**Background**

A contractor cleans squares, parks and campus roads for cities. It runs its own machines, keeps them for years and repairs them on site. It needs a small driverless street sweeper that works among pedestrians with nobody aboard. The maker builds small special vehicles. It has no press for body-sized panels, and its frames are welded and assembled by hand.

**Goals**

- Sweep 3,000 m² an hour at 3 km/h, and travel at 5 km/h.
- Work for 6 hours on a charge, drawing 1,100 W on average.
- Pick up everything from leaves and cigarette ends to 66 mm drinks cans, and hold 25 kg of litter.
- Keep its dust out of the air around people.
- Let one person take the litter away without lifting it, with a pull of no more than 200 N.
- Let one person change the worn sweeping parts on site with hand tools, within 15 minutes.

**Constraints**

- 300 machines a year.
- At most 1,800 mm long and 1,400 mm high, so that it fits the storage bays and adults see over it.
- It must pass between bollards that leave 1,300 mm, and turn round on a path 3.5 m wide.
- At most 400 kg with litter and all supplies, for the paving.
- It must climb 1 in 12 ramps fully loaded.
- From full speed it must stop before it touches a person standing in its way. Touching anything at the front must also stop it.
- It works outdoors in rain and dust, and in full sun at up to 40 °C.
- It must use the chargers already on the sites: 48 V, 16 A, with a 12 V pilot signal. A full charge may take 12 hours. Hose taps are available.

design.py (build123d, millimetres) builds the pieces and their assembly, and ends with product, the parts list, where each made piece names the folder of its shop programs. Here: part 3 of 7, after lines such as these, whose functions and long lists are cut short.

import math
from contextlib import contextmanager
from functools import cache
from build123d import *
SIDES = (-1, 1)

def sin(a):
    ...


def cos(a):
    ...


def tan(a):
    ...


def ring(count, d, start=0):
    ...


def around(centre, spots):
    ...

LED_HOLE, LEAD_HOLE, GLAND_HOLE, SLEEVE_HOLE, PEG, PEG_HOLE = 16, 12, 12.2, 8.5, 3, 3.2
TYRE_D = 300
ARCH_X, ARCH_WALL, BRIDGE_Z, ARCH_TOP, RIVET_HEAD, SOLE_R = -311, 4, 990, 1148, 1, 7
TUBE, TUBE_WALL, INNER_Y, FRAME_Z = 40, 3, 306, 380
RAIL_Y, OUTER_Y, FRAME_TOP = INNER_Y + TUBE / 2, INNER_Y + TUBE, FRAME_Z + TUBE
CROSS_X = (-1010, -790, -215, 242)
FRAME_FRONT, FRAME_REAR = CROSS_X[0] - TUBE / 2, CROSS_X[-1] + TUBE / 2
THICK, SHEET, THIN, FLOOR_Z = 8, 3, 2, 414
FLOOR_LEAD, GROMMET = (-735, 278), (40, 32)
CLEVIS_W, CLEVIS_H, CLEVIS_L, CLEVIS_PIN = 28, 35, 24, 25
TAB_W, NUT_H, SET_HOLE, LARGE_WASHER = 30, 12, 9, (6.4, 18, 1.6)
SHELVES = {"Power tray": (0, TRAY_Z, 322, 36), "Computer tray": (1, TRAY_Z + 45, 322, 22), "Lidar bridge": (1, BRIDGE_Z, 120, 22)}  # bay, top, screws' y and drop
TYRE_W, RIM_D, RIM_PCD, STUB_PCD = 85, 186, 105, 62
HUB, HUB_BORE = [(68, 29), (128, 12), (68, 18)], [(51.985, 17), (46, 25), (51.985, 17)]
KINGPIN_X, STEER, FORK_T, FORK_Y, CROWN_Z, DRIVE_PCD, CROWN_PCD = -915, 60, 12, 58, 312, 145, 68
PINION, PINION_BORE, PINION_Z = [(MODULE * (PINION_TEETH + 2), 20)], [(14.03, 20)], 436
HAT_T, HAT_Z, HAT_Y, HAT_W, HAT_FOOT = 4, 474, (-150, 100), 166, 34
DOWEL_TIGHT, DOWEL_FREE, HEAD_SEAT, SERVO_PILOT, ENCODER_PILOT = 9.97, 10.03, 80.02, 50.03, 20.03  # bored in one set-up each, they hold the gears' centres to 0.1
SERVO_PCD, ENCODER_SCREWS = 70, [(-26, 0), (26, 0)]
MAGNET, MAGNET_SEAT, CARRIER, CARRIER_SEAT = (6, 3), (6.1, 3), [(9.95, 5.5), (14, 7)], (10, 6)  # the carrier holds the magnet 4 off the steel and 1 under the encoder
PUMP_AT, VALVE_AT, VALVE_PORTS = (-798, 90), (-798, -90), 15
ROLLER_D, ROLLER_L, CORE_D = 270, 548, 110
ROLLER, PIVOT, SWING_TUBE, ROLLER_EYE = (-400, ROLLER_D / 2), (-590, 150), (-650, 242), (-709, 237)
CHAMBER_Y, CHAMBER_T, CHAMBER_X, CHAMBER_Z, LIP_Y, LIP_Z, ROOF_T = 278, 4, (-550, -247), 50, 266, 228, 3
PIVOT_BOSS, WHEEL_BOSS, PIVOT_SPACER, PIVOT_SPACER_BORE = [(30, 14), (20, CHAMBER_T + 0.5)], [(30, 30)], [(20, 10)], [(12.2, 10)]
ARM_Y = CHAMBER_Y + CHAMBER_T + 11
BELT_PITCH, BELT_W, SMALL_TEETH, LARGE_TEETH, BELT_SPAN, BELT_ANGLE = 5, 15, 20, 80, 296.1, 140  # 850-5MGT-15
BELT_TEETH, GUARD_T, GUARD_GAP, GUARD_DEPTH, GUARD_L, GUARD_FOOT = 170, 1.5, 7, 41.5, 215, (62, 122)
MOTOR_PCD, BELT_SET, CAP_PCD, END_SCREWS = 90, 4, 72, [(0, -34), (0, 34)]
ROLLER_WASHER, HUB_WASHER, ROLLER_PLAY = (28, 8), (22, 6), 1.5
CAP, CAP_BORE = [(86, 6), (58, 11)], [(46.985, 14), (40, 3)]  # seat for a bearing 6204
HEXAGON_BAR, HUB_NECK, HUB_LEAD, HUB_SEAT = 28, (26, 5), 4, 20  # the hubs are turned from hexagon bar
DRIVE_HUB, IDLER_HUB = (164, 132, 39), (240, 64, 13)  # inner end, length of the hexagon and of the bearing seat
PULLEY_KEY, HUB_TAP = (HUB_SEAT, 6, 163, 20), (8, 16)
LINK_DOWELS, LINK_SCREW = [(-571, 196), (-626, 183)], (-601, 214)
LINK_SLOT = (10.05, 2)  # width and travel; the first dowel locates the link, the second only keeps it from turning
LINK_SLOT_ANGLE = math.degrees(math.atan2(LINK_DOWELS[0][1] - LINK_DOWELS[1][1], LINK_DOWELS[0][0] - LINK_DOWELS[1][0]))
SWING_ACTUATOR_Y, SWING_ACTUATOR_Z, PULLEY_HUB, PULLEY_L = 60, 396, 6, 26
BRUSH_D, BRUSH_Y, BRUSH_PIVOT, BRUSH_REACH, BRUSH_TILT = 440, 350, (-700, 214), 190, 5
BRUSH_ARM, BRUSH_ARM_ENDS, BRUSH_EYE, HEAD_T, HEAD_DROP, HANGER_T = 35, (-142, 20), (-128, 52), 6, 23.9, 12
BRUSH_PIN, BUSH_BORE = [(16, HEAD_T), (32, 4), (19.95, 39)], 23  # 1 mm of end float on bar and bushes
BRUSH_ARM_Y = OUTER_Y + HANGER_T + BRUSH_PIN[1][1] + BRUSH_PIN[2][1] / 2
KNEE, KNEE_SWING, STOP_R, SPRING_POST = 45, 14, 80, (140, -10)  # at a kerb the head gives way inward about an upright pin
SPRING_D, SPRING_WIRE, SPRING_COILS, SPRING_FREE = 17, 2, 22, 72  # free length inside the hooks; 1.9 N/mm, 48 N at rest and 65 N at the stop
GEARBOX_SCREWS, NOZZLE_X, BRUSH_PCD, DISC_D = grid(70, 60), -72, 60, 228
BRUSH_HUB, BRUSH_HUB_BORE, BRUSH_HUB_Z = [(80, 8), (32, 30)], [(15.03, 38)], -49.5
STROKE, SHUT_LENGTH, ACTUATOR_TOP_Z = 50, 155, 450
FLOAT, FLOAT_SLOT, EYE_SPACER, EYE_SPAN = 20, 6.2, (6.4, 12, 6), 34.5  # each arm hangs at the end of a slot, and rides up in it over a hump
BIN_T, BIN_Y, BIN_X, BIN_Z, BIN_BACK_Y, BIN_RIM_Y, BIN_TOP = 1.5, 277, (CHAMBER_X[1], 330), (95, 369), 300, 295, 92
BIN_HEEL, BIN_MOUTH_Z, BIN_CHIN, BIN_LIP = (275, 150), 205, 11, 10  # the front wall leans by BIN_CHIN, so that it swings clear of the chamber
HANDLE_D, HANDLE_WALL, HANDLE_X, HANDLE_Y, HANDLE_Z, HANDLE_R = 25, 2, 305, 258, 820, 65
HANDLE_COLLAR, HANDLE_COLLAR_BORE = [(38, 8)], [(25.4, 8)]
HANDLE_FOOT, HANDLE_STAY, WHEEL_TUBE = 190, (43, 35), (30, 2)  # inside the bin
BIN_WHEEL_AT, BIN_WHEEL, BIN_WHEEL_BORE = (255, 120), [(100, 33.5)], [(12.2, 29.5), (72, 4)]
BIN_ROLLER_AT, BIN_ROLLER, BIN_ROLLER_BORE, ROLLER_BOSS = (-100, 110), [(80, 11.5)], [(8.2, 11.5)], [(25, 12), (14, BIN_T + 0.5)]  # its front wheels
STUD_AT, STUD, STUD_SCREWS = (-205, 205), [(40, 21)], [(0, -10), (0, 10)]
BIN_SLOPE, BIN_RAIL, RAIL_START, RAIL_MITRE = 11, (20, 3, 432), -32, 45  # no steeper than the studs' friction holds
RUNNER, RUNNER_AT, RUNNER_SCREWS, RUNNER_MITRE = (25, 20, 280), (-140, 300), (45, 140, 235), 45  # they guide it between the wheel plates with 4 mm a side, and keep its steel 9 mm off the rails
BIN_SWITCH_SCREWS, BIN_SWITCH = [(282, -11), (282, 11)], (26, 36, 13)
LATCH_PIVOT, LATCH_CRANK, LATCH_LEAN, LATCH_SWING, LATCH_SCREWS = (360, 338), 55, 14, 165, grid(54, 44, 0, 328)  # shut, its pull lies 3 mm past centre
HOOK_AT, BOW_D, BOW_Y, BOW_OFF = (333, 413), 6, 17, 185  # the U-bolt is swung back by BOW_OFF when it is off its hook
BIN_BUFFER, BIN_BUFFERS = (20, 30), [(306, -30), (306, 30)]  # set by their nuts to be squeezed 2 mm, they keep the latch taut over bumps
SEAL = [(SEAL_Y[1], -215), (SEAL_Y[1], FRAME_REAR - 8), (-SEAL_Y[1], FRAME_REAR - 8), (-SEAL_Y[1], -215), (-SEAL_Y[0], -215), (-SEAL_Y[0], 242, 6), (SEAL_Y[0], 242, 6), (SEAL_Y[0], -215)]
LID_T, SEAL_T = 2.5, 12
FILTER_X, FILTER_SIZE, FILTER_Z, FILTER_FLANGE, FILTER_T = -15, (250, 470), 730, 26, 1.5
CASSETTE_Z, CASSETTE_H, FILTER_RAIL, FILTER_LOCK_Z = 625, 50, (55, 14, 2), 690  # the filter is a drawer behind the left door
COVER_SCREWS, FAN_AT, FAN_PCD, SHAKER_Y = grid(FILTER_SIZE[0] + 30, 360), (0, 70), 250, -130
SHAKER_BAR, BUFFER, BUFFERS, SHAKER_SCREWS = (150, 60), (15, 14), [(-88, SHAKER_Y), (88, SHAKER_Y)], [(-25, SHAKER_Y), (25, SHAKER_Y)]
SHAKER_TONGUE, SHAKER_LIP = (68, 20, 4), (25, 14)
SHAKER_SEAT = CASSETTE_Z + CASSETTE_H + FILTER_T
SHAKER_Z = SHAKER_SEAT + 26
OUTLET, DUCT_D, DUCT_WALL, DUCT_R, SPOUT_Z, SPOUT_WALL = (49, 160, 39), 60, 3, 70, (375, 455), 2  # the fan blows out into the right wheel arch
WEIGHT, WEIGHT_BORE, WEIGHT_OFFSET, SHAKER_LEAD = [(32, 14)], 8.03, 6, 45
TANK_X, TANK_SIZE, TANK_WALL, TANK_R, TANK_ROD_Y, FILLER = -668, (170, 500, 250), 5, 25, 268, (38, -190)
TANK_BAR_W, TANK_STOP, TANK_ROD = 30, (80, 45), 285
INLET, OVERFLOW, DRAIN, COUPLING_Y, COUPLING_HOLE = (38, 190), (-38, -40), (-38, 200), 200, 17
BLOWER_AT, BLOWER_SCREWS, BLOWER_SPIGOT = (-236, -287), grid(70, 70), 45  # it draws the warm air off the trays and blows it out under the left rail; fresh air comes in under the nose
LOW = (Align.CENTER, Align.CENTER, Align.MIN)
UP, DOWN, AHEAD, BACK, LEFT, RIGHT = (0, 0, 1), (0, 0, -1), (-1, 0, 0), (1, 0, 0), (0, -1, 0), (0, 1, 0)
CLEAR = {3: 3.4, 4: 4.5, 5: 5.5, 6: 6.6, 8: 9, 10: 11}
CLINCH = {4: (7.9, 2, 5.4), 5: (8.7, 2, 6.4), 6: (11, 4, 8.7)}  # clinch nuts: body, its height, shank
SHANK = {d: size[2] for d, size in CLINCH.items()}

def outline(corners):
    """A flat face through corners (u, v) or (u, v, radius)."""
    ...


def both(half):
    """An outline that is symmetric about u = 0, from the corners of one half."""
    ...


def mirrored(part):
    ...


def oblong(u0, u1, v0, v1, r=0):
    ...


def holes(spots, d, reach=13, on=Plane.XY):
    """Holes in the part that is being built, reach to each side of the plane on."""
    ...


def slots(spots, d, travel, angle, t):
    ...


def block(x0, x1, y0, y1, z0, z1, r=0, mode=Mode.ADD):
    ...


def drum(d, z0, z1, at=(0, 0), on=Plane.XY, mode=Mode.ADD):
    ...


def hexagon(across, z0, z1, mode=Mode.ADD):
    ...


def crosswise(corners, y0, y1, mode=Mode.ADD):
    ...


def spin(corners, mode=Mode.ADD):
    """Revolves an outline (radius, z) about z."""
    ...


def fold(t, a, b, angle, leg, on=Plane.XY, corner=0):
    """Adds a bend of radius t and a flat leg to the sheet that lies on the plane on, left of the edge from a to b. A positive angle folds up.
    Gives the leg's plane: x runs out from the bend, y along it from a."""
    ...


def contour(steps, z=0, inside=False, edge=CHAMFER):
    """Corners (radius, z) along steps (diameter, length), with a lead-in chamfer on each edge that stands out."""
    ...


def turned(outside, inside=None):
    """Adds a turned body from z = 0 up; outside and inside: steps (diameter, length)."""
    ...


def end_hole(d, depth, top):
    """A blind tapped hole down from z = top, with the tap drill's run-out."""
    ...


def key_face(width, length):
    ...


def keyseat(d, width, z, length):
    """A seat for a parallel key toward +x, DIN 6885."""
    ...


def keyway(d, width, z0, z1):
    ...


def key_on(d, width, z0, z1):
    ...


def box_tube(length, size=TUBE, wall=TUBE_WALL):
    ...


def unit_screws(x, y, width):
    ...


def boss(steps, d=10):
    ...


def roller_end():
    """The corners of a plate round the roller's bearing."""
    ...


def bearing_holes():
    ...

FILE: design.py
@cache
def make_idler_arm():
    """Ends ahead of the hatch."""
    rear = CHAMBER_X[0] - 8
    with BuildPart() as arm:
        extrude(outline([(PIVOT[0] - 22, PIVOT[1] - 26, 20), (rear, PIVOT[1] - 26, 20), (rear, 230, 15), (-622, 294, 15), (-682, 294, 15), (-682, 186, 15)]), THICK)
        holes([PIVOT], 14)
        holes(around(SWING_TUBE, END_SCREWS), CLEAR[8])
        holes(LINK_DOWELS, DOWEL_TIGHT)
        holes([LINK_SCREW], 8)
    return arm.part


@cache
def make_idler_link():
    """Comes off two dowels with the idler hub when one wing screw is undone."""
    with BuildPart() as link:
        extrude(outline([(-639, 168, 8), (-565, 168, 30), (ROLLER[0] - 30, ROLLER[1] - 50, 42), *roller_end(), (-585, 232, 15), (-618, 232, 10), (-639, 195, 10)]), THICK)
        bearing_holes()
        holes(LINK_DOWELS[:1], DOWEL_FREE)
        slots(LINK_DOWELS[1:], *LINK_SLOT, LINK_SLOT_ANGLE, THICK)
        holes([LINK_SCREW], CLEAR[8])
    return link.part


def float_slot(eye, angle):
    """From the actuator's pin along angle."""
    slots([(eye[0] + FLOAT / 2 * cos(angle), eye[1] + FLOAT / 2 * sin(angle))], FLOAT_SLOT, FLOAT - FLOAT_SLOT + 6.04, angle, THIN)


ROLLER_LIFT_TOP = (CROSS_X[1] + TUBE / 2 + CLEVIS_PIN, SWING_ACTUATOR_Z)
ROLLER_SLOT = round(math.degrees(math.atan2(ROLLER_LIFT_TOP[1] - ROLLER_EYE[1], ROLLER_LIFT_TOP[0] - ROLLER_EYE[0])))


@cache
def make_lift_lever():
    (x, z), face = ROLLER_EYE, SWING_TUBE[0] - TUBE / 2
    with BuildPart() as lever:
        extrude(outline([(face, SWING_TUBE[1] - 14), (x - 8, z - 13, 10), (x - 18, z + FLOAT + 12, 10), (face, SWING_TUBE[1] + 14)]), THIN)
        float_slot(ROLLER_EYE, ROLLER_SLOT)
    return lever.part


def guard_place():
    """On the drive arm's outer face at the roller's axis; x runs along the belt's lower run toward the motor, y down from it."""
    angle = BELT_ANGLE - BELT_LEAN
    return place((ROLLER[0], -ARM_Y - THICK, ROLLER[1]), LEFT, (cos(angle), 0, sin(angle)))


def guard_screws():
    return [(u, pitch_radius(LARGE_TEETH) + GUARD_GAP + 13) for u in (GUARD_FOOT[0] + 34, GUARD_FOOT[1] + 14)]


@cache
def make_belt_guard():
    """A pan over the large pulley and both runs; it is open toward the motor."""
    t, r = GUARD_T, pitch_radius(LARGE_TEETH) + GUARD_GAP - GUARD_T
    normals, top, leg = [90, 135, 180, 225, 270 + 2 * BELT_LEAN], Plane.XY.offset(GUARD_DEPTH), GUARD_DEPTH - 3 * GUARD_T
    corners = [(r / cos((b - a) / 2) * cos((a + b) / 2), r / cos((b - a) / 2) * sin((a + b) / 2)) for a, b in zip(normals, normals[1:])]
    last = (corners[-1][0] + (GUARD_L - corners[-1][0]), corners[-1][1] + (GUARD_L - corners[-1][0]) * tan(2 * BELT_LEAN))
    rim = [Vector(c) for c in ((GUARD_L, r), *corners, last)]
    with BuildPart() as guard:
        extrude(outline([(p.X, p.Y) for p in rim]).moved(top.location), t, dir=UP)
        for k, (a, b) in enumerate(zip(rim, rim[1:])):
            gap = (b - a).normalized() * t
            wall = fold(t, a + gap, b - gap, -90, leg if k == 0 else leg - 4, top)
            if k == 0:
                fold(t, (leg, GUARD_L - t - GUARD_FOOT[1] - 24), (leg, GUARD_L - t - GUARD_FOOT[0] - 24), 90, 19, wall, 5)
        holes(guard_screws(), CLEAR[5], 3)
        holes([(0, 0)], ROLLER_WASHER[0] + 6, 3, top)
    return guard.part


@cache
def make_swing_tube():
    with BuildPart() as tube:
        box_tube(2 * ARM_Y - THICK)
    return tube.part


@cache
def make_tube_end():
    with BuildPart() as plate:
        block(-28, 28, -48, 48, 0, THICK, 10)
        holes(END_SCREWS, 8)
        holes([(0, 0)], 10.5)  # vent for welding and coating
    return plate.part


@cache
def make_bearing_cap():
    with BuildPart() as cap:
        turned(CAP, CAP_BORE)
        holes(ring(3, CAP_PCD, 60), CLEAR[6], 8)
    return cap.part


def hub_contour(hub):
    """Corners (radius, z) from the lead-in of the hexagon to the end of the bearing seat."""
    _, long, seat = hub
    r = HEXAGON_BAR / 2 + HUB_LEAD - 1
    return [(r - HUB_LEAD - 1, 0), (r, HUB_LEAD + 1), (r, long), (HUB_NECK[0] / 2, long), *contour([HUB_NECK, (HUB_SEAT, seat)], long)[2:]]


def roller_hub(hub):
    corners = hub_contour(hub)
    length = corners[-1][1]
    spin([(0, 0), *corners, (0, length)])
    hexagon(HEXAGON_BAR, 0, length, Mode.INTERSECT)
    end_hole(*HUB_TAP, length)


@cache
def make_drive_hub():
    with BuildPart() as hub:
        roller_hub(DRIVE_HUB)
        keyseat(*PULLEY_KEY)
    return hub.part


@cache
def make_idler_hub():
    with BuildPart() as hub:
        roller_hub(IDLER_HUB)
    return hub.part


def end_washer(d, t, screw):
    with BuildPart() as washer:
        drum(d, 0, t)
        holes([(0, 0)], CLEAR[screw])
    return washer.part


@cache
def make_roller_washer():
    return end_washer(*ROLLER_WASHER, 8)


@cache
def make_hub_washer():
    return end_washer(*HUB_WASHER, 6)

# ---- Side brush arms
@cache
def make_brush_arm():
    half = BRUSH_ARM / 2
    with BuildPart() as arm:
        block(*BRUSH_ARM_ENDS, -half, half, -half, half)
        holes([(0, 0)], BUSH_BORE, BRUSH_ARM, Plane.XZ)
        holes([(-KNEE, 0)], BUSH_BORE, BRUSH_ARM)
        holes([(-KNEE - STOP_R, 0)], 10, BRUSH_ARM)
    return arm.part


@cache
def make_brush_pin():
    with BuildPart() as pin:
        turned(BRUSH_PIN)
        end_hole(*HUB_TAP, sum(length for _, length in BRUSH_PIN))
    return pin.part


@cache
def make_lift_cheek():
    x, z = BRUSH_EYE
    with BuildPart() as cheek:
        extrude(oblong(x - 12, x + 12, -5, z + 11, 5), THIN)
        float_slot(BRUSH_EYE, -90)
    return cheek.part


KNEE_AT = (BRUSH_REACH - KNEE, BRUSH_ARM_Y - BRUSH_Y)  # from the brush's axis: to the rear, outward
SPRING_L = math.dist((KNEE_AT[0] - STOP_R, KNEE_AT[1]), SPRING_POST) + 12  # inside its hooks, which bear on the far sides of two 12 mm screws


@cache
def make_brush_plate():
    x, y = KNEE_AT
    with BuildPart() as plate:
        extrude(outline([(-88, -16, 12), (-48, -45, 15), (45, -45, 15), (x + 7, SPRING_POST[1] - 12, 12), (x + 7, y - 24, 10), (x + 21, y - 14, 10), (x + 21, y + 21, 20), (x - STOP_R - 6, y + 36, 15), (40, 45, 15), (-48, 45, 15), (-88, 16, 12)]), HEAD_T)
        holes([(0, 0)], 36)
        holes(GEARBOX_SCREWS, CLEAR[6])
        holes([(NOZZLE_X, 0)], CLEAR[10])
        holes([KNEE_AT], BRUSH_PIN[0][0] + 0.4)
        holes([SPRING_POST], 10.2)
        with BuildSketch():
            SlotArc(Edge.make_three_point_arc(*[(x - STOP_R * cos(a), y + STOP_R * sin(a)) for a in (0.13, KNEE_SWING / 2, KNEE_SWING - 0.13)]), 12.4)
        extrude(amount=HEAD_T, mode=Mode.SUBTRACT)
    return plate.part


@cache
def make_knee_spring():
    with BuildPart() as spring:
        drum(SPRING_D, 0, SPRING_L)
        holes([(0, 0)], SPRING_D - 2 * SPRING_WIRE, SPRING_L + 1)
        holes([(0, 6), (0, SPRING_L - 6)], 12.1, SPRING_D, Plane.YZ)
    return spring.part


@cache
def make_brush_hub():
    with BuildPart() as hub:
        turned(BRUSH_HUB, BRUSH_HUB_BORE)
        keyway(15, 5, 0, 40)
        holes(ring(3, BRUSH_PCD, 60), 6)
    return hub.part


# ---- Bin
def on_rail(along, above=0):
    """From where a stud lies when the bin is home."""
    above -= STUD[0][0] / 2
    return STUD_AT[0] + along * cos(BIN_SLOPE) + above * sin(BIN_SLOPE), STUD_AT[1] - along * sin(BIN_SLOPE) + above * cos(BIN_SLOPE)


def chin_x():
    return BIN_X[0] + (BIN_MOUTH_Z - BIN_Z[0]) * tan(BIN_CHIN)


@cache
def make_bin_side_left():
    (front, rear), (floor, top) = BIN_X, BIN_Z
    edge, rear = top - 2 * BIN_T, rear - THIN
    with BuildPart() as side:
        extrude(outline([(front, BIN_MOUTH_Z), (chin_x(), floor), (BIN_HEEL[0], floor), (rear, BIN_HEEL[1]), (rear, edge - 6), (rear - 8, edge - 6), (rear - 8, edge), (front + 20, edge), (front + 20, edge - 6), (front, edge - 6)]), BIN_T)
        wide, long = BIN_RIM_Y - BIN_Y - 3 * BIN_T, rear - 8 - front - 20
        rim = fold(BIN_T, (rear - 8, edge), (front + 20, edge), 90, wide)
        fold(BIN_T, (wide, 0), (wide, long), 90, BIN_LIP - 2 * BIN_T, rim, 4)
        holes([(RUNNER_AT[0] + s, RUNNER_AT[1]) for s in RUNNER_SCREWS] + around(STUD_AT, STUD_SCREWS), CLEAR[6], 3)
        holes([BIN_ROLLER_AT], ROLLER_BOSS[1][0] + 0.3, 3)
    return side.part


@cache
def make_bin_side_right():
    return mirrored(make_bin_side_left())


@cache
def make_bin_floor():
    """The top edge of its front wall is the bin's stop."""
    half, run, rise = BIN_Y - BIN_T, BIN_X[1] - THIN - BIN_HEEL[0], BIN_HEEL[1] - BIN_Z[0]
    angle, chin = math.degrees(math.atan2(rise, run)), 90 - BIN_CHIN
    setback, front = 2 * BIN_T * tan(angle / 2), 2 * BIN_T * tan(chin / 2)
    with BuildPart() as floor:
        block(chin_x() + front, BIN_HEEL[0] - setback, -half, half, 0, BIN_T)
        fold(BIN_T, (chin_x() + front, half), (chin_x() + front, -half), chin, (BIN_MOUTH_Z - BIN_Z[0]) / cos(BIN_CHIN) - front)
        fold(BIN_T, (BIN_HEEL[0] - setback, -half), (BIN_HEEL[0] - setback, half), angle, math.hypot(run, rise) - setback)
    return floor.part


@cache
def make_bin_back():
    edge, half = BIN_Z[1] - 2 * THIN, BIN_Y - BIN_T
    with BuildPart() as back:
        extrude(outline(both([(BIN_BACK_Y, BIN_HEEL[1] - 4, 10), (BIN_BACK_Y, edge - 4, 4), (half, edge - 4), (half, edge)])), THIN)
        top = fold(THIN, (half, edge), (-half, edge), -90, BIN_TOP)
        holes([(BIN_X[1] - 2 * THIN - x, half + y) for x, y in BIN_BUFFERS], SHANK[6], 3, top)
        holes([(BIN_X[1] - 2 * THIN - x, half + y) for x, y in BIN_SWITCH_SCREWS], SHANK[4], 3, top)
        holes([(BIN_X[1] - 2 * THIN - HANDLE_X, half + side * HANDLE_Y) for side in SIDES], HANDLE_D + 0.3, 3, top)
        holes(LATCH_SCREWS, SHANK[5], 3)
    return back.part


@cache
def make_bin_handle():
    high = HANDLE_Z - HANDLE_FOOT
    with BuildPart() as handle:
        with BuildLine(Plane.XZ):
            FilletPolyline((-HANDLE_Y, 0), (-HANDLE_Y, high), (HANDLE_Y, high), (HANDLE_Y, 0), radius=HANDLE_R)
        with BuildSketch():
            with Locations((-HANDLE_Y, 0)):
                Circle(HANDLE_D / 2)
                Circle(HANDLE_D / 2 - HANDLE_WALL, mode=Mode.SUBTRACT)
        sweep()
    return handle.part


@cache
def make_handle_collar():
    with BuildPart() as collar:
        turned(HANDLE_COLLAR, HANDLE_COLLAR_BORE)
    return collar.part


@cache
def make_handle_stay():
    with BuildPart() as stay:
        Box(*HANDLE_STAY, SHEET, align=LOW)
    return stay.part


@cache
def make_wheel_tube():
    length = 2 * (BIN_Y - BIN_T)
    with BuildPart() as tube:
        drum(WHEEL_TUBE[0], 0, length)
        holes([(0, 0)], WHEEL_TUBE[0] - 2 * WHEEL_TUBE[1], length + 1)
    return tube.part


@cache
def make_wheel_boss():
    return boss(WHEEL_BOSS)


@cache
def make_bin_wheel():
    with BuildPart() as wheel:
        turned(BIN_WHEEL, BIN_WHEEL_BORE)
    return wheel.part


@cache
def make_roller_boss():
    return boss(ROLLER_BOSS, 6)


@cache
def make_bin_roller():
    with BuildPart() as wheel:
        turned(BIN_ROLLER, BIN_ROLLER_BORE)
    return wheel.part


@cache
def make_bin_runner():
    """It lies along x and stands out toward z; its."""
    out, high, length = RUNNER
    run = out * tan(RUNNER_MITRE)
    with BuildPart() as runner:
        crosswise([(0, 0), (length, 0), (length - run, out), (run, out)], -high / 2, high / 2)
        holes([(s, 0) for s in RUNNER_SCREWS], 6, out + 1)
    return runner.part


@cache
def make_bin_stud():
    with BuildPart() as stud:
        turned(STUD)
        holes(STUD_SCREWS, 6, STUD[0][1] + 1)
    return stud.part


@cache
def make_bin_lid():
    with BuildPart() as lid:
        block(CROSS_X[2], FRAME_REAR - 8, -INNER_Y, INNER_Y, 0, LID_T, 3)
        block(FILTER_X - FILTER_SIZE[0] / 2 + 10, FILTER_X + FILTER_SIZE[0] / 2 - 10, 10 - FILTER_SIZE[1] / 2, FILTER_SIZE[1] / 2 - 10, -1, 4, 15, Mode.SUBTRACT)
    return lid.part


@cache
def make_bin_seal():
    with BuildPart() as seal:
        extrude(outline(SEAL), SEAL_T)
    return seal.part


# ---- Filter box, tank
def filter_wall(half, nuts=()):
    high = FILTER_Z - FRAME_Z - 2 * FILTER_T
    block(-half, half, 0, high, 0, FILTER_T)
    flange = fold(FILTER_T, (half, high), (-half, high), 90, FILTER_FLANGE, corner=4)
    if nuts:
        holes([(12, half + v) for v in nuts], SHANK[6], 3, flange)


@cache
def make_filter_wall():
    with BuildPart() as wall:
        filter_wall(FILTER_SIZE[1] / 2, [y for x, y in COVER_SCREWS if x > 0])
    return wall.part


@cache
def make_filter_end():
    with BuildPart() as wall:
        filter_wall(FILTER_SIZE[0] / 2 + FILTER_T)
    return wall.part


@cache
def make_filter_mouth():
    half, low = FILTER_SIZE[0] / 2, CASSETTE_Z - FRAME_Z
    with BuildPart() as wall:
        filter_wall(half + 15)
        block(1.5 - half, half - 1.5, low - 0.5, low + CASSETTE_H + 1, -1, 3, mode=Mode.SUBTRACT)
        holes([(0, FILTER_LOCK_Z - FRAME_Z)], SHANK[6], 3)
    return wall.part


@cache
def make_filter_rail():
    width, leg, t = FILTER_RAIL
    with BuildPart() as rail:
        extrude(outline(both([(width / 2, 0), (width / 2, leg), (width / 2 - t, leg), (width / 2 - t, t)])), FILTER_SIZE[1])
    return rail.part


@cache
def make_shaker_bar():
    """Hangs on two rubber buffers and lies across the pleats."""
    (length, width), t = SHAKER_BAR, FILTER_T
    rise = FILTER_Z - BUFFER[1] - CASSETTE_Z - CASSETTE_H - 4 * t
    with BuildPart() as bar:
        block(2 * t - length / 2, length / 2 - 2 * t, SHAKER_Y - width / 2, SHAKER_Y + width / 2, 0, t)
        for side in SIDES:
            wall = fold(t, (side * (length / 2 - 2 * t), SHAKER_Y - side * width / 2), (side * (length / 2 - 2 * t), SHAKER_Y + side * width / 2), 90, rise)
            fold(t, (rise, 0), (rise, width), -90, 22, wall, 8)
        half, near, far = SHAKER_TONGUE
        ends = SHAKER_Y - width / 2 - near, SHAKER_Y + width / 2 + far
        block(-half, half, *ends, 0, t)
        for side, y in zip(SIDES, ends):
            fold(t, (side * half, y), (-side * half, y), *SHAKER_LIP, corner=5)
        holes(SHAKER_SCREWS, 4, 3)
        holes(BUFFERS, CLEAR[4], 60)
    return bar.part


@cache
def make_spout():
    with BuildPart() as spout:
        drum(DUCT_D, *SPOUT_Z)
        holes([(0, 0)], DUCT_D - 2 * SPOUT_WALL, SPOUT_Z[1] + 1)
    return spout.part


@cache
def make_filter_cover():
    length, width = FILTER_SIZE
    with BuildPart() as cover:
        block(-length / 2 - 28, length / 2 + 28, -width / 2 - 12, width / 2 + 12, 0, SHEET, 12)
        holes(COVER_SCREWS, CLEAR[6])
        holes([FAN_AT], 110)
        holes(around(FAN_AT, ring(4, FAN_PCD, 45)), SHANK[5])
        holes([(SHAKER_LEAD, SHAKER_Y)], GLAND_HOLE)
        holes(BUFFERS, CLEAR[4])
    return cover.part


@cache
def make_shaker_weight():
    with BuildPart() as weight:
        turned(WEIGHT)
        holes([(WEIGHT_OFFSET, 0)], WEIGHT_BORE, 20)
        drum(4, -WEIGHT[0][0] / 2, WEIGHT_OFFSET, (0, WEIGHT[0][1] / 2), Plane.YZ, Mode.SUBTRACT)
    return weight.part


def tank_body(depth=0):
    with BuildPart() as body:
        Box(*[size - 2 * depth for size in TANK_SIZE])
        fillet(body.edges(), TANK_R - depth)
    return body.part


def tank_fittings():
    """Each fitting's frame on the tank and its hole."""
    x, y, z = (size / 2 for size in TANK_SIZE)
    return {"Filler": (Plane((*FILLER, z)), 25), "Float valve": (Plane((*INLET, z)), 25), "Strainer": (Plane((-x, 190, 36 - z), z_dir=AHEAD), LED_HOLE),
            "Level switch": (Plane((FILLER[0], -y, 65 - z), z_dir=LEFT), LED_HOLE), "Overflow": (Plane((*OVERFLOW, -z), z_dir=DOWN), 25), "Drain cock": (Plane((*DRAIN, -z), z_dir=DOWN), LED_HOLE)}


def tank_holes():
    return list(tank_fittings().values())


@cache
def make_tank():
    with BuildPart() as tank:
        add(tank_body())
        add(tank_body(TANK_WALL), mode=Mode.SUBTRACT)
        for at, d in tank_holes():
            holes([(0, 0)], d, 8, at)
    return tank.part


@cache
def make_tank_stop():
    with BuildPart() as stop:
        extrude(outline(both([(TANK_STOP[0] / 2, 0), (TANK_STOP[0] / 2 - 10, TANK_STOP[1], 8)])), SHEET)
    return stop.part


@cache
def make_tank_bar():
    with BuildPart() as bar:
        block(-TANK_BAR_W / 2, TANK_BAR_W / 2, -TANK_ROD_Y - 15, TANK_ROD_Y + 15, 0, THICK, 6)
        holes([(0, side * TANK_ROD_Y) for side in SIDES], CLEAR[8])
    return bar.part


# ---- Standard parts
CAP_HEAD = {3: (5.5, 2.5), 4: (7, 3), 5: (8.5, 4), 6: (10, 5), 6.35: (9.5, 4.76)}  # diameter, key
BUTTON_HEAD = {4: (7.6, 2.2, 2.5), 5: (9.5, 2.75, 3), 6: (10.5, 3.3, 4)}  # diameter, height, key
HEXAGON = {4: 7, 5: 8, 6: 10, 8: 13, 10: 16, 12: 15, 16: 22, 18: 24, 22: 26}
BOLT_HEAD, LOCK_NUT, THIN_NUT = {6: 4, 8: 5.3}, {4: (3.2, 5), 5: (4.7, 6.2), 8: (6.8, 9.2)}, {6: 3, 10: 5, 12: 2.8, 16: 5, 18: 4, 22: 2.5}
WING = {6: (33, 17, 13, 8, 3.3), 8: (39, 20, 16, 10, 4.4)}  # DIN 316: span, height, boss, its height, wing
BUSHES = {12: (14, 9, 20, 1), 20: (BUSH_BORE, 16.5, 30, 1.5)}  # outside, length, flange, its thickness
SHOULDER = {6: (5, 9.5, 2.4, 10, 4.5), 8: (6, 11, 2.6, 13, 5.5), 12: (10, 16, 3, 18, 8)}  # ISO 7379: thread, its length, neck, head, its height
SHAFT_NUT = (32, 9.6)
BEARINGS = {6204: (20, 47, 14), 6205: (25, 52, 15)}
TAPER_W = 17.25


@cache
def make_cap_screw(d, length):
    with BuildPart() as screw:
        drum(d, -length, 0)
        drum(CAP_HEAD[d][0], 0, d)
        hexagon(CAP_HEAD[d][1], 0.45 * d, d, Mode.SUBTRACT)
    return screw.part


@cache
def make_button_screw(d, length):
    across, high, key = BUTTON_HEAD[d]
    with BuildPart() as screw:
        spin([(0, -length), (d / 2, -length), (d / 2, 0), (across / 2, 0), (across / 2, 0.3 * high), (0.3 * across, high, 2), (0, high)])
        hexagon(key, 0.4 * high, high, Mode.SUBTRACT)
    return screw.part


@cache
def make_tapping_screw():
    with BuildPart() as screw:
        spin([(0, -9.5), (0.3, -9.5), (1.45, -7.2), (1.45, 0), (2.75, 0), (2.75, 1.3), (1.8, 2.4), (0, 2.4)])
        for u, v in ((1.5, 0.4), (0.4, 1.5)):
            block(-u, u, -v, v, 1, 3, mode=Mode.SUBTRACT)
    return screw.part


@cache
def make_bolt(d, length):
    with BuildPart() as bolt:
        drum(d, -length, 0)
        hexagon(HEXAGON[d], 0, BOLT_HEAD[d])
    return bolt.part


@cache
def make_wing_screw(d, length):
    span, high, across, boss_h, wing = WING[d]
    with BuildPart() as screw:
        spin([(0, -length), (d / 2, -length), (d / 2, 0), (across / 2, 0), (0.4 * across, boss_h), (0, boss_h)])
        crosswise(both([(0.4 * across, 1), (span / 2, 0.5 * high, 4), (span / 2, high, 4), (0.28 * span, high, 3), (0.2 * across, boss_h - 1)]), -wing / 2, wing / 2)
    return screw.part


@cache
def make_stud():
    with BuildPart() as stud:
        drum(4, 0, 10)
    return stud.part


@cache
def make_buffer():
    d, high = BUFFER
    with BuildPart() as buffer:
        drum(d, 0, high)
        for z in (0, high):
            holes([(0, 0)], 4, 4, Plane.XY.offset(z))
    return buffer.part


@cache
def make_bin_buffer():
    d, high = BIN_BUFFER
    with BuildPart() as buffer:
        spin([(0, -18), (3, -18), (3, 0), (d / 2, 0), (d / 2, high, 2), (0, high)])
    return buffer.part


@cache
def make_rivet_nut():
    with BuildPart() as nut:
        spin([(2.5, -14.5), (3.1, -14.5), (3.5, -14), (3.5, 0), (5, 0), (5, RIVET_HEAD), (2.8, RIVET_HEAD), (2.8, -9), (2.5, -9)])
    return nut.part


@cache
def make_gland():
    with BuildPart() as gland:
        spin([(0, -7), (6, -7), (6, 6), (7, 6), (7, 21, 4), (0, 21)])
        hexagon(15, 0, 5)
        hexagon(15, 7, 15)
        holes([(0, 0)], 6.2, 22)
    return gland.part


@cache
def make_clip(d):
    """The cable runs along y, the screw is at +x."""
    r = d / 2 + 2.3
    with BuildPart() as clip:
        drum(2 * r - 0.2, -6, 6, (r, 0), Plane.ZX)
        block(0, d / 2 + 14.5, -6, 6, 0, 1.6)
        holes([(r, 0)], d, 7, Plane.ZX)
        holes([(d / 2 + 8.5, 0)], 5.3)
    return clip.part


@cache
def make_grommet():
    r, bore = GROMMET[0] / 2, GROMMET[1] / 2
    with BuildPart() as grommet:
        spin([(bore, 2), (r + 2, 2, 0.8), (r + 2, 0), (r, 0), (r, -SHEET), (r + 2, -SHEET), (r + 2, -SHEET - 2, 0.8), (bore, -SHEET - 2)])
    return grommet.part


@cache
def make_cable_bush():
    with BuildPart() as bush:
        drum(12, 0, 2)
        drum(SLEEVE_HOLE + 0.1, -TUBE - 2, 0)
        holes([(0, 0)], 4.5, TUBE + 3)
    return bush.part


@cache
def make_set_screw(length):
    with BuildPart() as screw:
        drum(4, -length, 0)
        hexagon(2, -2.3, 0, Mode.SUBTRACT)
    return screw.part


@cache
def make_tank_rod():
    with BuildPart() as rod:
        drum(8, -TANK_ROD, 0)
    return rod.part


@cache
def make_shoulder_screw(d, length):
    size, long, waist, head, high = SHOULDER[d]
    with BuildPart() as screw:
        drum(size, -long, -waist)
        drum(0.78 * size, -waist, 0)
        drum(d, 0, length)
        drum(head, length, length + high)
        hexagon(d / 2, length + 0.4 * high, length + high, Mode.SUBTRACT)
    return screw.part


@cache
def make_dowel(d, length):
    with BuildPart() as dowel:
        turned([(d, length)])
    return dowel.part


@cache
def make_shaft_nut():
    d, high = SHAFT_NUT
    with BuildPart() as nut:
        drum(d, 0, 6.6)
        drum(d - 5, 6.6, high)
        holes([(0, 0)], 20)
        with PolarLocations(d / 2, 4):
            Box(4, 4, high, align=LOW, mode=Mode.SUBTRACT)
    return nut.part


@cache
def make_lock_nut(d):
    with BuildPart() as nut:
        hexagon(HEXAGON[d], 0, LOCK_NUT[d][0])
        drum(0.94 * HEXAGON[d], 0, LOCK_NUT[d][1])
        holes([(0, 0)], d)
    return nut.part


@cache
def make_thin_nut(d):
    with BuildPart() as nut:
        hexagon(HEXAGON[d], 0, THIN_NUT[d])
        holes([(0, 0)], d)
    return nut.part


@cache
def make_clinch_nut(d):
    with BuildPart() as nut:
        drum(CLINCH[d][0], 0, CLINCH[d][1])
        drum(CLINCH[d][2], -0.9, 0)
        holes([(0, 0)], d)
    return nut.part


@cache
def make_bonding_nut(bore):
    with BuildPart() as nut:
        spin([(bore / 2, 0), (6, 0), (11, 0.3), (11, 1.5), (8, 1.5), (8, NUT_H), (bore / 2, NUT_H)])
    return nut.part


@cache
def make_washer(bore, d, t):
    with BuildPart() as washer:
        drum(d, 0, t)
        holes([(0, 0)], bore)
    return washer.part


@cache
def make_key(width, high):
    with BuildPart() as key:
        extrude(key_face(width, 20), high)
    return key.part


@cache
def make_bush(d):
    outside, length, flange, t = BUSHES[d]
    bore, r = d / 2 + 0.02, outside / 2 + 0.025
    with BuildPart() as bush:
        spin([(bore, t - length), (r - 0.4, t - length), (r, t - length + 0.8), (r, 0), (flange / 2, 0), (flange / 2, t), (bore, t)])
    return bush.part


@cache
def make_bearing_ring(number, outer):
    bore, d, width = BEARINGS[number]
    gap, wall = (0.05, d / 2) if outer else (0, bore / 2)
    seal, balls = (bore + 0.35 * (d - bore)) / 2 + gap, (bore + 0.65 * (d - bore)) / 2 + gap
    with BuildPart() as race:
        spin([(wall, 0, 0.6), (seal, 0), (seal, 3 - gap), (balls, 3 - gap), (balls, width - 3 + gap), (seal, width - 3 + gap), (seal, width), (wall, width, 0.6)])
    return race.part


@cache
def make_taper_cup():
    with BuildPart() as cup:
        spin([(24.75, 0), (31, 0, 1), (31, 14), (28.2, 14)])
    return cup.part


@cache
def make_taper_cone():
    with BuildPart() as cone:
        spin([(15, 1.25), (21, 1.25), (21, 2.5), (25.3, 2.5), (28.1, 14), (22.5, 14), (22.5, TAPER_W), (15, TAPER_W, 1)])
    return cone.part


@cache
def make_shaft_seal():
    with BuildPart() as seal:
        spin([(21.5, 0), (31, 0), (31, 7), (28.5, 7), (28.5, 2), (22.2, 2), (22.2, 6.6), (21.5, 6.6), (20, 5), (21.5, 2)])
    return seal.part


@cache
def make_magnet():
    with BuildPart() as magnet:
        drum(MAGNET[0], 0, MAGNET[1])
    return magnet.part


# ---- Bought wheels, brushes and drives
def tyre(inner, width):
    """About z, centred on z = 0, with three grooves, and a step in each wall."""
    r, half = TYRE_D / 2, width / 2
    grooves = [corner for z in (-16, 0, 16) for corner in ((r, z - 2), (r - 3, z - 2), (r - 3, z + 2), (r, z + 2))]
    wall = lambda side: [(inner, side * (half - 8)), (inner + 12, side * (half - 1.5), 12), (r - 29, side * (half - 1.5)), (r - 27, side * half), (r, side * half, 20)]
    spin([*wall(-1), *grooves, *wall(1)[::-1]])


@cache
def make_rear_tyre():
    with BuildPart() as part:
        tyre(RIM_D / 2, TYRE_W)
    return part.part


@cache
def make_rear_rim():
    r, lip = RIM_D / 2, TYRE_W / 2 - 7
    with BuildPart() as rim:
        spin([(HUB[2][0] / 2 + 0.2, -3.5), (r - 3, -3.5), (r - 3, -lip), (r, -lip), (r, lip), (r - 4, lip), (r - 5, lip - 9, 2), (r - 11, lip - 11, 2), (r - 13, 9, 5), (r - 24, 0.5, 5), (HUB[2][0] / 2 + 0.2, 0.5)])
        holes(ring(6, RIM_PCD), CLEAR[8])
    return rim.part


@cache
def make_drive_wheel():
    with BuildPart() as wheel:
        tyre(100, 80)
        spin([(0, -36), (60, -36, 4), (66, -26), (100, -26), (100, 30), (45.1, 30), (45.1, -20.1), (0, -20.1)])
    return wheel.part


@cache
def make_drive_motor():
    with BuildPart() as motor:
        spin([(0, -20), (45, -20), (45, FORK_Y - 10), (85, FORK_Y - 10), (85, FORK_Y), (54, FORK_Y), (54, 118), (46, 118), (46, 140, 5), (0, 140)])
        holes(ring(6, DRIVE_PCD), 8, FORK_Y)
    return motor.part


@cache
def make_servo():
    with BuildPart() as servo:
        drum(50, -HAT_T, 0)
        block(-31, 31, -31, 31, 0, 70, 5)
        block(-30, 30, -30, 30, 70, 170, 8)
        drum(52, 170, 192)
        holes([(0, 0)], 17.1, 25)
        holes(ring(4, SERVO_PCD, 45), 5, 12)
    return servo.part


SERVO_SEAT = PINION_Z + PINION[0][1] - HAT_Z - HAT_T
SERVO_END = SERVO_SEAT - PINION[0][1] + 0.5


@cache
def make_servo_shaft():
    with BuildPart() as shaft:
        drum(17, SERVO_SEAT, 24.9)
        drum(14, SERVO_END, SERVO_SEAT)
        key_on(14, 5, SERVO_END + 1, SERVO_SEAT - 1)
        drum(6, SERVO_END, SERVO_END + 14, mode=Mode.SUBTRACT)
    return shaft.part


@cache
def make_encoder():
    with BuildPart() as encoder:
        block(-32, 32, -12, 12, 0, 3, 6)
        drum(36, 0, 26)
        drum(20, -HAT_T, 0)
        holes(ENCODER_SCREWS, CLEAR[4])
    return encoder.part


@cache
def make_roller_motor():
    with BuildPart() as motor:
        block(-40, 40, -40, 40, -12, 0, 6)
        drum(50, 0, 3)
        spin([(0, -12), (39, -12), (39, -170, 5), (0, -170)])
        holes([(0, 0)], 14.1, 30)
        holes(ring(4, MOTOR_PCD, 45), 6, 12)
    return motor.part


PULLEY_Z = THICK + BEARINGS[6204][2]  # from the swing arm's inner face


@cache
def make_roller_motor_shaft():
    with BuildPart() as shaft:
        drum(14, -29.9, PULLEY_Z + PULLEY_L)
        key_on(14, 5, PULLEY_Z + 2, PULLEY_Z + PULLEY_L - 2)
    return shaft.part


def pitch_radius(count):
    return count * BELT_PITCH / 2 / math.pi


def pulley(count, hub, bore, key, flange):
    r = pitch_radius(count) - 0.57
    drum(hub, 0, PULLEY_HUB)
    for z in (PULLEY_HUB, PULLEY_L - 1.5):
        drum(2 * r + flange, z, z + 1.5)
    tooth = [(0.27, r - 2.1), (0.35, r), (0.65, r), (0.73, r - 2.1)]
    rim = outline([(out * cos((k + part) * 360 / count), out * sin((k + part) * 360 / count)) for k in range(count) for part, out in tooth])
    extrude(rim.moved(Location((0, 0, PULLEY_HUB + 1.5))), PULLEY_L - PULLEY_HUB - 3, dir=UP)
    holes([(0, 0)], bore, PULLEY_L)
    keyway(bore, key, 0, PULLEY_L)


@cache
def make_small_pulley():
    with BuildPart() as part:
        pulley(SMALL_TEETH, 24, 14, 5, 5)
        drum(4, 0, 13, (PULLEY_HUB / 2, 0), Plane.ZX, Mode.SUBTRACT)
    return part.part


@cache
def make_large_pulley():
    """Without flanges, so that the belt slides on."""
    with BuildPart() as part:
        pulley(LARGE_TEETH, 28, 20, 6, -5)
    return part.part


BELT_LEAN = math.degrees(math.asin((pitch_radius(LARGE_TEETH) - pitch_radius(SMALL_TEETH)) / BELT_SPAN))
BELT_RUN = BELT_SPAN * cos(BELT_LEAN)


def on_belt(s, out):
    """The point s along the belt, clockwise from the top of the small pulley, out from its pitch line."""
    small, large = pitch_radius(SMALL_TEETH), pitch_radius(LARGE_TEETH)
    x, r, angle = 0, small, 90 + BELT_LEAN
    for after, wrap in (((BELT_SPAN, large), 180 + 2 * BELT_LEAN), ((0, small), 180 - 2 * BELT_LEAN)):
        if s < BELT_RUN:
            return x + (r + out) * cos(angle) + s * sin(angle), (r + out) * sin(angle) - s * cos(angle)
        (x, r), s = after, s - BELT_RUN
        turn = min(math.degrees(s / r), wrap)
        angle, s = angle - turn, s - math.radians(turn) * r
        if turn < wrap:
            break
    return x + (r + out) * cos(angle), (r + out) * sin(angle)


@cache
def make_belt():
    tooth = [(-1.6, -0.57), (-0.8, -2.4), (0.8, -2.4), (1.6, -0.57)]
    with BuildPart() as belt:
        extrude(outline([on_belt(k * BELT_PITCH / 2, 1.2) for k in range(2 * BELT_TEETH)]), BELT_W / 2, both=True)
        extrude(outline([on_belt((k + 0.5) * BELT_PITCH + s, out) for k in range(BELT_TEETH) for s, out in tooth]), BELT_W, both=True, mode=Mode.SUBTRACT)
    return belt.part


@cache
def make_roller_brush():
    half = ROLLER_L / 2
    rows = [outline([(-44, -half), (-36, -half), (8, 0), (-36, half), (-44, half), (0, 0)]).moved(Rot(0, 0, k * 45) * Plane.YZ.offset(20).location) for k in range(8)]
    with BuildPart() as roller:
        for k, row in enumerate(rows):
            extrude(row, ROLLER_D / 2, dir=(cos(k * 45), sin(k * 45), 0))
        drum(ROLLER_D, -half, half, mode=Mode.INTERSECT)
        drum(CORE_D, -half, half)
        for z0, z1 in ((DRIVE_HUB[0] - ROLLER_PLAY, half), (-half, 2 * ROLLER_PLAY - IDLER_HUB[0])):
            hexagon(HEXAGON_BAR + 0.15, z0, z1, Mode.SUBTRACT)
    return roller.part


BRISTLE_DROP, DISC_T = 105.5, 8


@cache
def make_brush_disc():
    r = DISC_D / 2
    with BuildPart() as disc:
        spin([(12, 0), (r - 10, 0, 6), (r, -22), (r - 34, -22), (r - 40, -DISC_T), (12, -DISC_T)])
        holes(ring(3, BRUSH_PCD, 60), CLEAR[6])
    return disc.part


@cache
def make_bristles():
    r, tufts = DISC_D / 2, 48
    with BuildPart() as bristles:
        spin([(r - 33, -22), (r - 1, -22), (BRUSH_D / 2, 8 - BRISTLE_DROP), (BRUSH_D / 2 - 2, -BRISTLE_DROP), (BRUSH_D / 2 - 62, -BRISTLE_DROP)])
        slit = outline([(r - 30, -1), (BRUSH_D / 2 + 1, -2), (BRUSH_D / 2 + 1, 2), (r - 30, 1)]).moved(Location((0, 0, -28)))
        extrude([slit.rotate(Axis.Z, k * 360 / tufts) for k in range(tufts)], BRISTLE_DROP, dir=DOWN, mode=Mode.SUBTRACT)
    return bristles.part


@cache
def make_brush_motor():
    with BuildPart() as motor:
        block(-43, 43, -38, 38, 0, 64, 8)
        drum(34, -HEAD_T + 1, 0)
        drum(62, 30, 150, (32, 0), Plane.ZX)
        drum(50, 150, 160, (32, 0), Plane.ZX)
        holes([(0, 0)], 20.1, 30)
        holes(GEARBOX_SCREWS, 6, 14)
    return motor.part


BRUSH_SHAFT_END = BRUSH_HUB_Z + 0.5
BRUSH_SHAFT_SEAT = BRUSH_SHAFT_END - 0.5 + BRUSH_HUB_BORE[0][1]


@cache
def make_brush_shaft():
    with BuildPart() as shaft:
        drum(20, BRUSH_SHAFT_SEAT, 29.9)
        drum(15, BRUSH_SHAFT_END, BRUSH_SHAFT_SEAT)
        key_on(15, 5, BRUSH_SHAFT_END + 3, BRUSH_SHAFT_SEAT - 3)
        drum(6, BRUSH_SHAFT_END, BRUSH_SHAFT_END + 14, mode=Mode.SUBTRACT)
    return shaft.part


@cache
def make_actuator():
    """The rear pin lies on y, the rod leaves toward +z, the motor lies at +x."""
    with BuildPart() as case:
        drum(21.6, -10.8, 10.8, on=Plane.ZX)
        block(-8, 8, -10, 10, 0, 20)
        block(-20.5, 58.5, -20.5, 20.5, 20, 50, 20)
        drum(33, 50, SHUT_LENGTH - 17)
        drum(34, 50, 108, (38, 0))
        drum(20.1, 50, SHUT_LENGTH, mode=Mode.SUBTRACT)
        holes([(0, 0)], 6.1, 11, Plane.ZX)
    return case.part


@cache
def make_actuator_rod():
    with BuildPart() as rod:
        drum(20, 50 - SHUT_LENGTH, 0)
        drum(21.6, -10.8, 10.8, on=Plane.ZX)
        holes([(0, 0)], 6.1, 11, Plane.ZX)
    return rod.part


# ---- Bought latch, about its lever's pivot
LATCH_BACK, LATCH_PIN = BIN_X[1] - LATCH_PIVOT[0], (LATCH_CRANK * sin(LATCH_LEAN), -LATCH_CRANK * cos(LATCH_LEAN))
BOW = Vector(HOOK_AT[0] - LATCH_PIVOT[0] - LATCH_PIN[0], 0, HOOK_AT[1] - LATCH_PIVOT[1] - LATCH_PIN[1])  # from the lever's pin to the hook


def on_lever(corners):
    """Corners along the shut lever and out from it, as x and z."""
    return [(s * sin(LATCH_LEAN) + w * cos(LATCH_LEAN), w * sin(LATCH_LEAN) - s * cos(LATCH_LEAN), *r) for s, w, *r in corners]

@cache
def make_latch_base():
    x, z = LATCH_PIN[0] - 6, LATCH_PIN[1]
    with BuildPart() as base:
        crosswise([(LATCH_BACK, 14), (8, 8, 7), (8, -8), (x - 4, -20), (x, z + 8), (x, z - 8, 4), (LATCH_BACK, -42)], -8.9, 8.9)
        block(LATCH_BACK, 20, -5.9, 5.9, -70, 20, mode=Mode.SUBTRACT)
        extrude(oblong(-34, 34, -42, 22, 6).moved(Plane.YZ.offset(LATCH_BACK).location), 3, dir=BACK)
        drum(8, -12, 12, on=Plane.ZX)
        holes([(y, z - LATCH_PIVOT[1]) for y, z in LATCH_SCREWS], CLEAR[5], 3, Plane.YZ.offset(LATCH_BACK + 1))
    return base.part


@cache
def make_latch_lever():
    with BuildPart() as lever:
        crosswise(on_lever([(-9, -9, 8), (-9, 11, 8), (84, 11), (84, 5), (LATCH_CRANK + 8, -9, 8)]), -12, 12)
        crosswise(on_lever([(-10, -10), (-10, 12), (18, 12), (18, 8), (85, 8), (85, -10)]), -9, 9, Mode.SUBTRACT)
        holes([(0, 0)], 8.1, 20, Plane.ZX)
        holes([LATCH_PIN[::-1]], 12.1, 20, Plane.ZX)
    return lever.part


@cache
def make_latch_grip():
    with BuildPart() as grip:
        crosswise(on_lever([(84, 3, 2), (84, 14, 2), (128, 14, 20), (142, 21, 3), (145, 12, 3), (130, 3, 25)]), -12, 12)
    return grip.part


@cache
def make_latch_bolt():
    """The U-bolt in its cross pin, along z; a nut on each side of the pin sets each leg."""
    with BuildPart() as bolt:
        with BuildLine(Plane.YZ):
            FilletPolyline((-BOW_Y, -24), (-BOW_Y, BOW.length), (BOW_Y, BOW.length), (BOW_Y, -24), radius=9)
        with BuildSketch(Plane.XY.offset(-24)):
            with Locations((0, -BOW_Y)):
                Circle(BOW_D / 2)
        sweep()
        drum(12, -BOW_Y - 6, BOW_Y + 6, on=Plane.ZX)
        nuts = [outline(around((0, side * BOW_Y), ring(6, 9.6 / cos(30)))).moved(Location((0, 0, z))) for side in SIDES for z in (-10, 5)]
        extrude(nuts, 5, dir=UP)
    return bolt.part


# ---- Bought air and water parts
@cache
def make_filter():
    # Pleats in a frame with felt edges, and a flange with a grip; the gaskets count to the frame, and a third of the pleats are drawn
    x, y, face = FILTER_SIZE[0] / 2 - FILTER_RAIL[2] - 0.5, FILTER_SIZE[1] / 2, -FILTER_SIZE[1] / 2 - FILTER_T
    tips = [(12 - x + k * (2 * x - 24) / 24, 3 if k % 2 else CASSETTE_H) for k in range(25)]
    pleats = [(u + du, v) for u, v in tips for du in ((-1, 1) if v == CASSETTE_H else (0,))]
    with BuildPart() as cassette:
        block(-x, x, face, y, 0, CASSETTE_H)
        block(12 - x, x - 12, 10 - y, y - 10, 0, CASSETTE_H, mode=Mode.SUBTRACT)
        crosswise([*pleats, *[(u, v - 3 if v == 3 else v - 6) for u, v in tips[::-1]]], 10 - y, y - 10)
        crosswise([(-x - 12, -9, 5), (x + 12, -9, 5), (x + 12, CASSETTE_H + 26, 5), (-x - 12, CASSETTE_H + 26, 5)], face - 3, face)
        block(-50, 50, face - 28, face - 3, 20, 28, 4)
        block(-42, 42, face - 22, face - 3, 20, 28, mode=Mode.SUBTRACT)
        holes([(0, FILTER_LOCK_Z - CASSETTE_Z)], CLEAR[6], 4, Plane.XZ.offset(-face))
    return cassette.part


@cache
def make_shaker_motor():
    """Its shaft leaves the origin toward -y."""
    foot = SHAKER_SEAT - SHAKER_Z
    with BuildPart() as motor:
        drum(36, 0, 58, on=Plane.ZX)
        block(-31, 31, 4, 56, foot, foot + 3, 4)
        block(-8, 8, 4, 56, foot, 0)
        holes([(0, 0)], 8.1, 20, Plane.ZX)
        drum(24.2, 9.9, 40.1, on=Plane.ZX, mode=Mode.SUBTRACT)
        holes([(x, 30) for x, _ in SHAKER_SCREWS], CLEAR[4], 30)
    return motor.part


@cache
def make_shaker_shaft():
    with BuildPart() as shaft:
        drum(8, -10, 17)
        drum(24, -40, -10)
    return shaft.part


@cache
def make_fan_case():
    with BuildPart() as case:
        block(-100, 100, -100, 100, 0, 3, 10)
        drum(210, 3, 75)
        drum(DUCT_D, 0, OUTLET[1], (OUTLET[2], OUTLET[0]), Plane.ZX)
        drum(90, 75, 160)
        drum(206, 3, 73, mode=Mode.SUBTRACT)
        drum(DUCT_D - 3, 0, OUTLET[1], (OUTLET[2], OUTLET[0]), Plane.ZX, Mode.SUBTRACT)
        holes([(0, 0)], 110, 4)
        holes([(0, 0)], 12.1, 120)
        holes(ring(4, FAN_PCD, 45), CLEAR[5], 4)
    return case.part


@cache
def make_impeller():
    with BuildPart() as impeller:
        drum(180, 64, 67)
        drum(12, 67, 119.9)
        extrude([outline([(55, -1), (86, 19), (85, 21), (55, 1)]).moved(Location((0, 0, 10), (0, 0, k * 36))) for k in range(10)], 54, dir=UP)
    return impeller.part


SPOUT_AT = (FILTER_X + FAN_AT[0] + OUTLET[0], OUTER_Y + DUCT_D / 2)
DUCT_ENDS = (FAN_AT[1] + OUTLET[1] - 25, FILTER_Z + SHEET + OUTLET[2]), (SPOUT_AT[1], SPOUT_Z[1] - 25)  # y, z


@cache
def make_duct():
    (y0, z0), (y1, z1) = DUCT_ENDS
    with BuildPart() as duct:
        with BuildLine(Plane.YZ):
            FilletPolyline((y0, z0), (y0 + 40 + DUCT_R, z0), (y0 + 40 + DUCT_R, z1 + 150), (y1, z1 + 55), (y1, z1), radius=DUCT_R)
        with BuildSketch(Plane((0, y0, z0), z_dir=RIGHT)):
            Circle(DUCT_D / 2 + DUCT_WALL)
            Circle(DUCT_D / 2, mode=Mode.SUBTRACT)
        sweep()
    return duct.part


AIR_SPOUT_AT = (BLOWER_AT[0], -SPOUT_AT[1])
AIR_HOSE_ENDS = (BLOWER_AT[1], SHELVES["Computer tray"][1] - BLOWER_SPIGOT + 25), (AIR_SPOUT_AT[1], SPOUT_Z[1] - 25)  # y, z


@cache
def make_air_hose():
    (y0, z0), (y1, z1) = AIR_HOSE_ENDS
    with BuildPart() as hose:
        with BuildLine(Plane.YZ):
            FilletPolyline((y0, z0), (y0, z0 - 60), (y1, z1 + 60), (y1, z1), radius=DUCT_R)
        with BuildSketch(Plane((0, y0, z0), z_dir=DOWN)):
            Circle(DUCT_D / 2 + DUCT_WALL)
            Circle(DUCT_D / 2 - 0.2, mode=Mode.SUBTRACT)  # it stretches onto its spigots
        sweep()
    return hose.part


@cache
def make_blower():
    """Its wheel, behind the grille on top, is left undrawn."""
    with BuildPart() as blower:
        block(-41, 41, -41, 41, 0, 3, 6)
        spin([(DUCT_D / 2, -BLOWER_SPIGOT), (DUCT_D / 2, 3), (39, 12), (39, 85, 4), (0, 85), (0, 82), (36, 82), (36, 13), (DUCT_D / 2 - 2, 4), (DUCT_D / 2 - 2, -BLOWER_SPIGOT)])
        for y in range(-28, 29, 8):
            half = math.floor(math.sqrt(35 ** 2 - (abs(y) + 3) ** 2))
            block(-half, half, y - 3, y + 3, 81, 86, 2, Mode.SUBTRACT)
        drum(14, -39 - SOCKET_H, -37, (0, 60), Plane.YZ)
        holes(BLOWER_SCREWS, CLEAR[4], 4)
    return blower.part


@cache
def make_hose_clip():
    r = DUCT_D / 2 + DUCT_WALL
    with BuildPart() as clip:
        drum(2 * r + 1.4, -4.5, 4.5)
        block(r, r + 10, -10, 10, -6, 6, 2)
        holes([(0, 0)], 2 * r - 0.4, 7)
    return clip.part


def feet(length, width):
    """A flange with two holes under a unit of that width."""
    block(-length / 2, length / 2, -width / 2 - 14, width / 2 + 14, 0, 3, 5)
    holes(unit_screws(0, 0, width), CLEAR[4])


@cache
def make_pump():
    with BuildPart() as pump:
        feet(40, 120)
        drum(42, -60, 25, (23, 0), Plane.ZX)
        block(-23, 23, 25, 60, 3, 50, 6)
        for x in (-11, 11):
            drum(16, 50, 64, (x, 42))
    return pump.part


@cache
def make_valve():
    with BuildPart() as valve:
        feet(40, 40)
        block(-23, 23, -20, 20, 3, 24, 3)
        block(-14, 14, -2, 20, 24, 58, 4)
        for x in (-VALVE_PORTS, 0, VALVE_PORTS):
            drum(14, 24, 38, (x, -12))
    return valve.part


@cache
def make_nozzle():
    with BuildPart() as nozzle:
        drum(10, -HEAD_T - 7, 0)
        hexagon(15, 0, 24)
        drum(14, 24, 32)
        spout = Plane((0, 0, 18), z_dir=(-cos(30), 0, -sin(30)))
        drum(9, 0, 62, on=spout)
        drum(14, 62, 80, on=spout)
    return nozzle.part


@cache
def make_strainer():
    with BuildPart() as strainer:
        spin([(0, -40), (LED_HOLE / 2, -40), (LED_HOLE / 2, 0), (15, 0), (15, 4), (8, 4), (8, 14), (0, 14)])
    return strainer.part


@cache
def make_filler():
    with BuildPart() as filler:
        spin([(0, -8), (12.5, -8), (12.5, 0), (19, 0), (19, 4), (15, 4), (15, 12), (21, 12), (21, 30, 3), (0, 30)])
    return filler.part


@cache
def make_fill_coupling():
    with BuildPart() as coupling:
        spin([(0, -TUBE - 18), (8, -TUBE - 18), (8, 0), (12, 0), (12, 6), (8.5, 6), (8.5, 14), (7, 16), (8, 19), (8, 28), (0, 28)])
    return coupling.part


def tank_fitting(d, inside, head):
    """A stem that reaches into the tank, a flange that is spun onto its wall, and a head (radius, z)."""
    spin([(0, -inside), (d / 2, -inside), (d / 2, 0), (d / 2 + 6.5, 0), (d / 2 + 6.5, 4), *head])


@cache
def make_float_valve():
    with BuildPart() as valve:
        tank_fitting(25, 70, [(12, 4), (12, 30, 3), (0, 30)])
        drum(20, 0, 28, (18, 0), Plane.ZX)
    return valve.part


@cache
def make_level_switch():
    with BuildPart() as switch:
        tank_fitting(LED_HOLE, 70, [(7, 4), (7, 14), (0, 14)])
    return switch.part


@cache
def make_overflow():
    with BuildPart() as pipe:
        tank_fitting(25, TANK_SIZE[2] - 15, [(12.5, 4), (12.5, 60), (0, 60)])
        holes([(0, 0)], 21, TANK_SIZE[2])
    return pipe.part
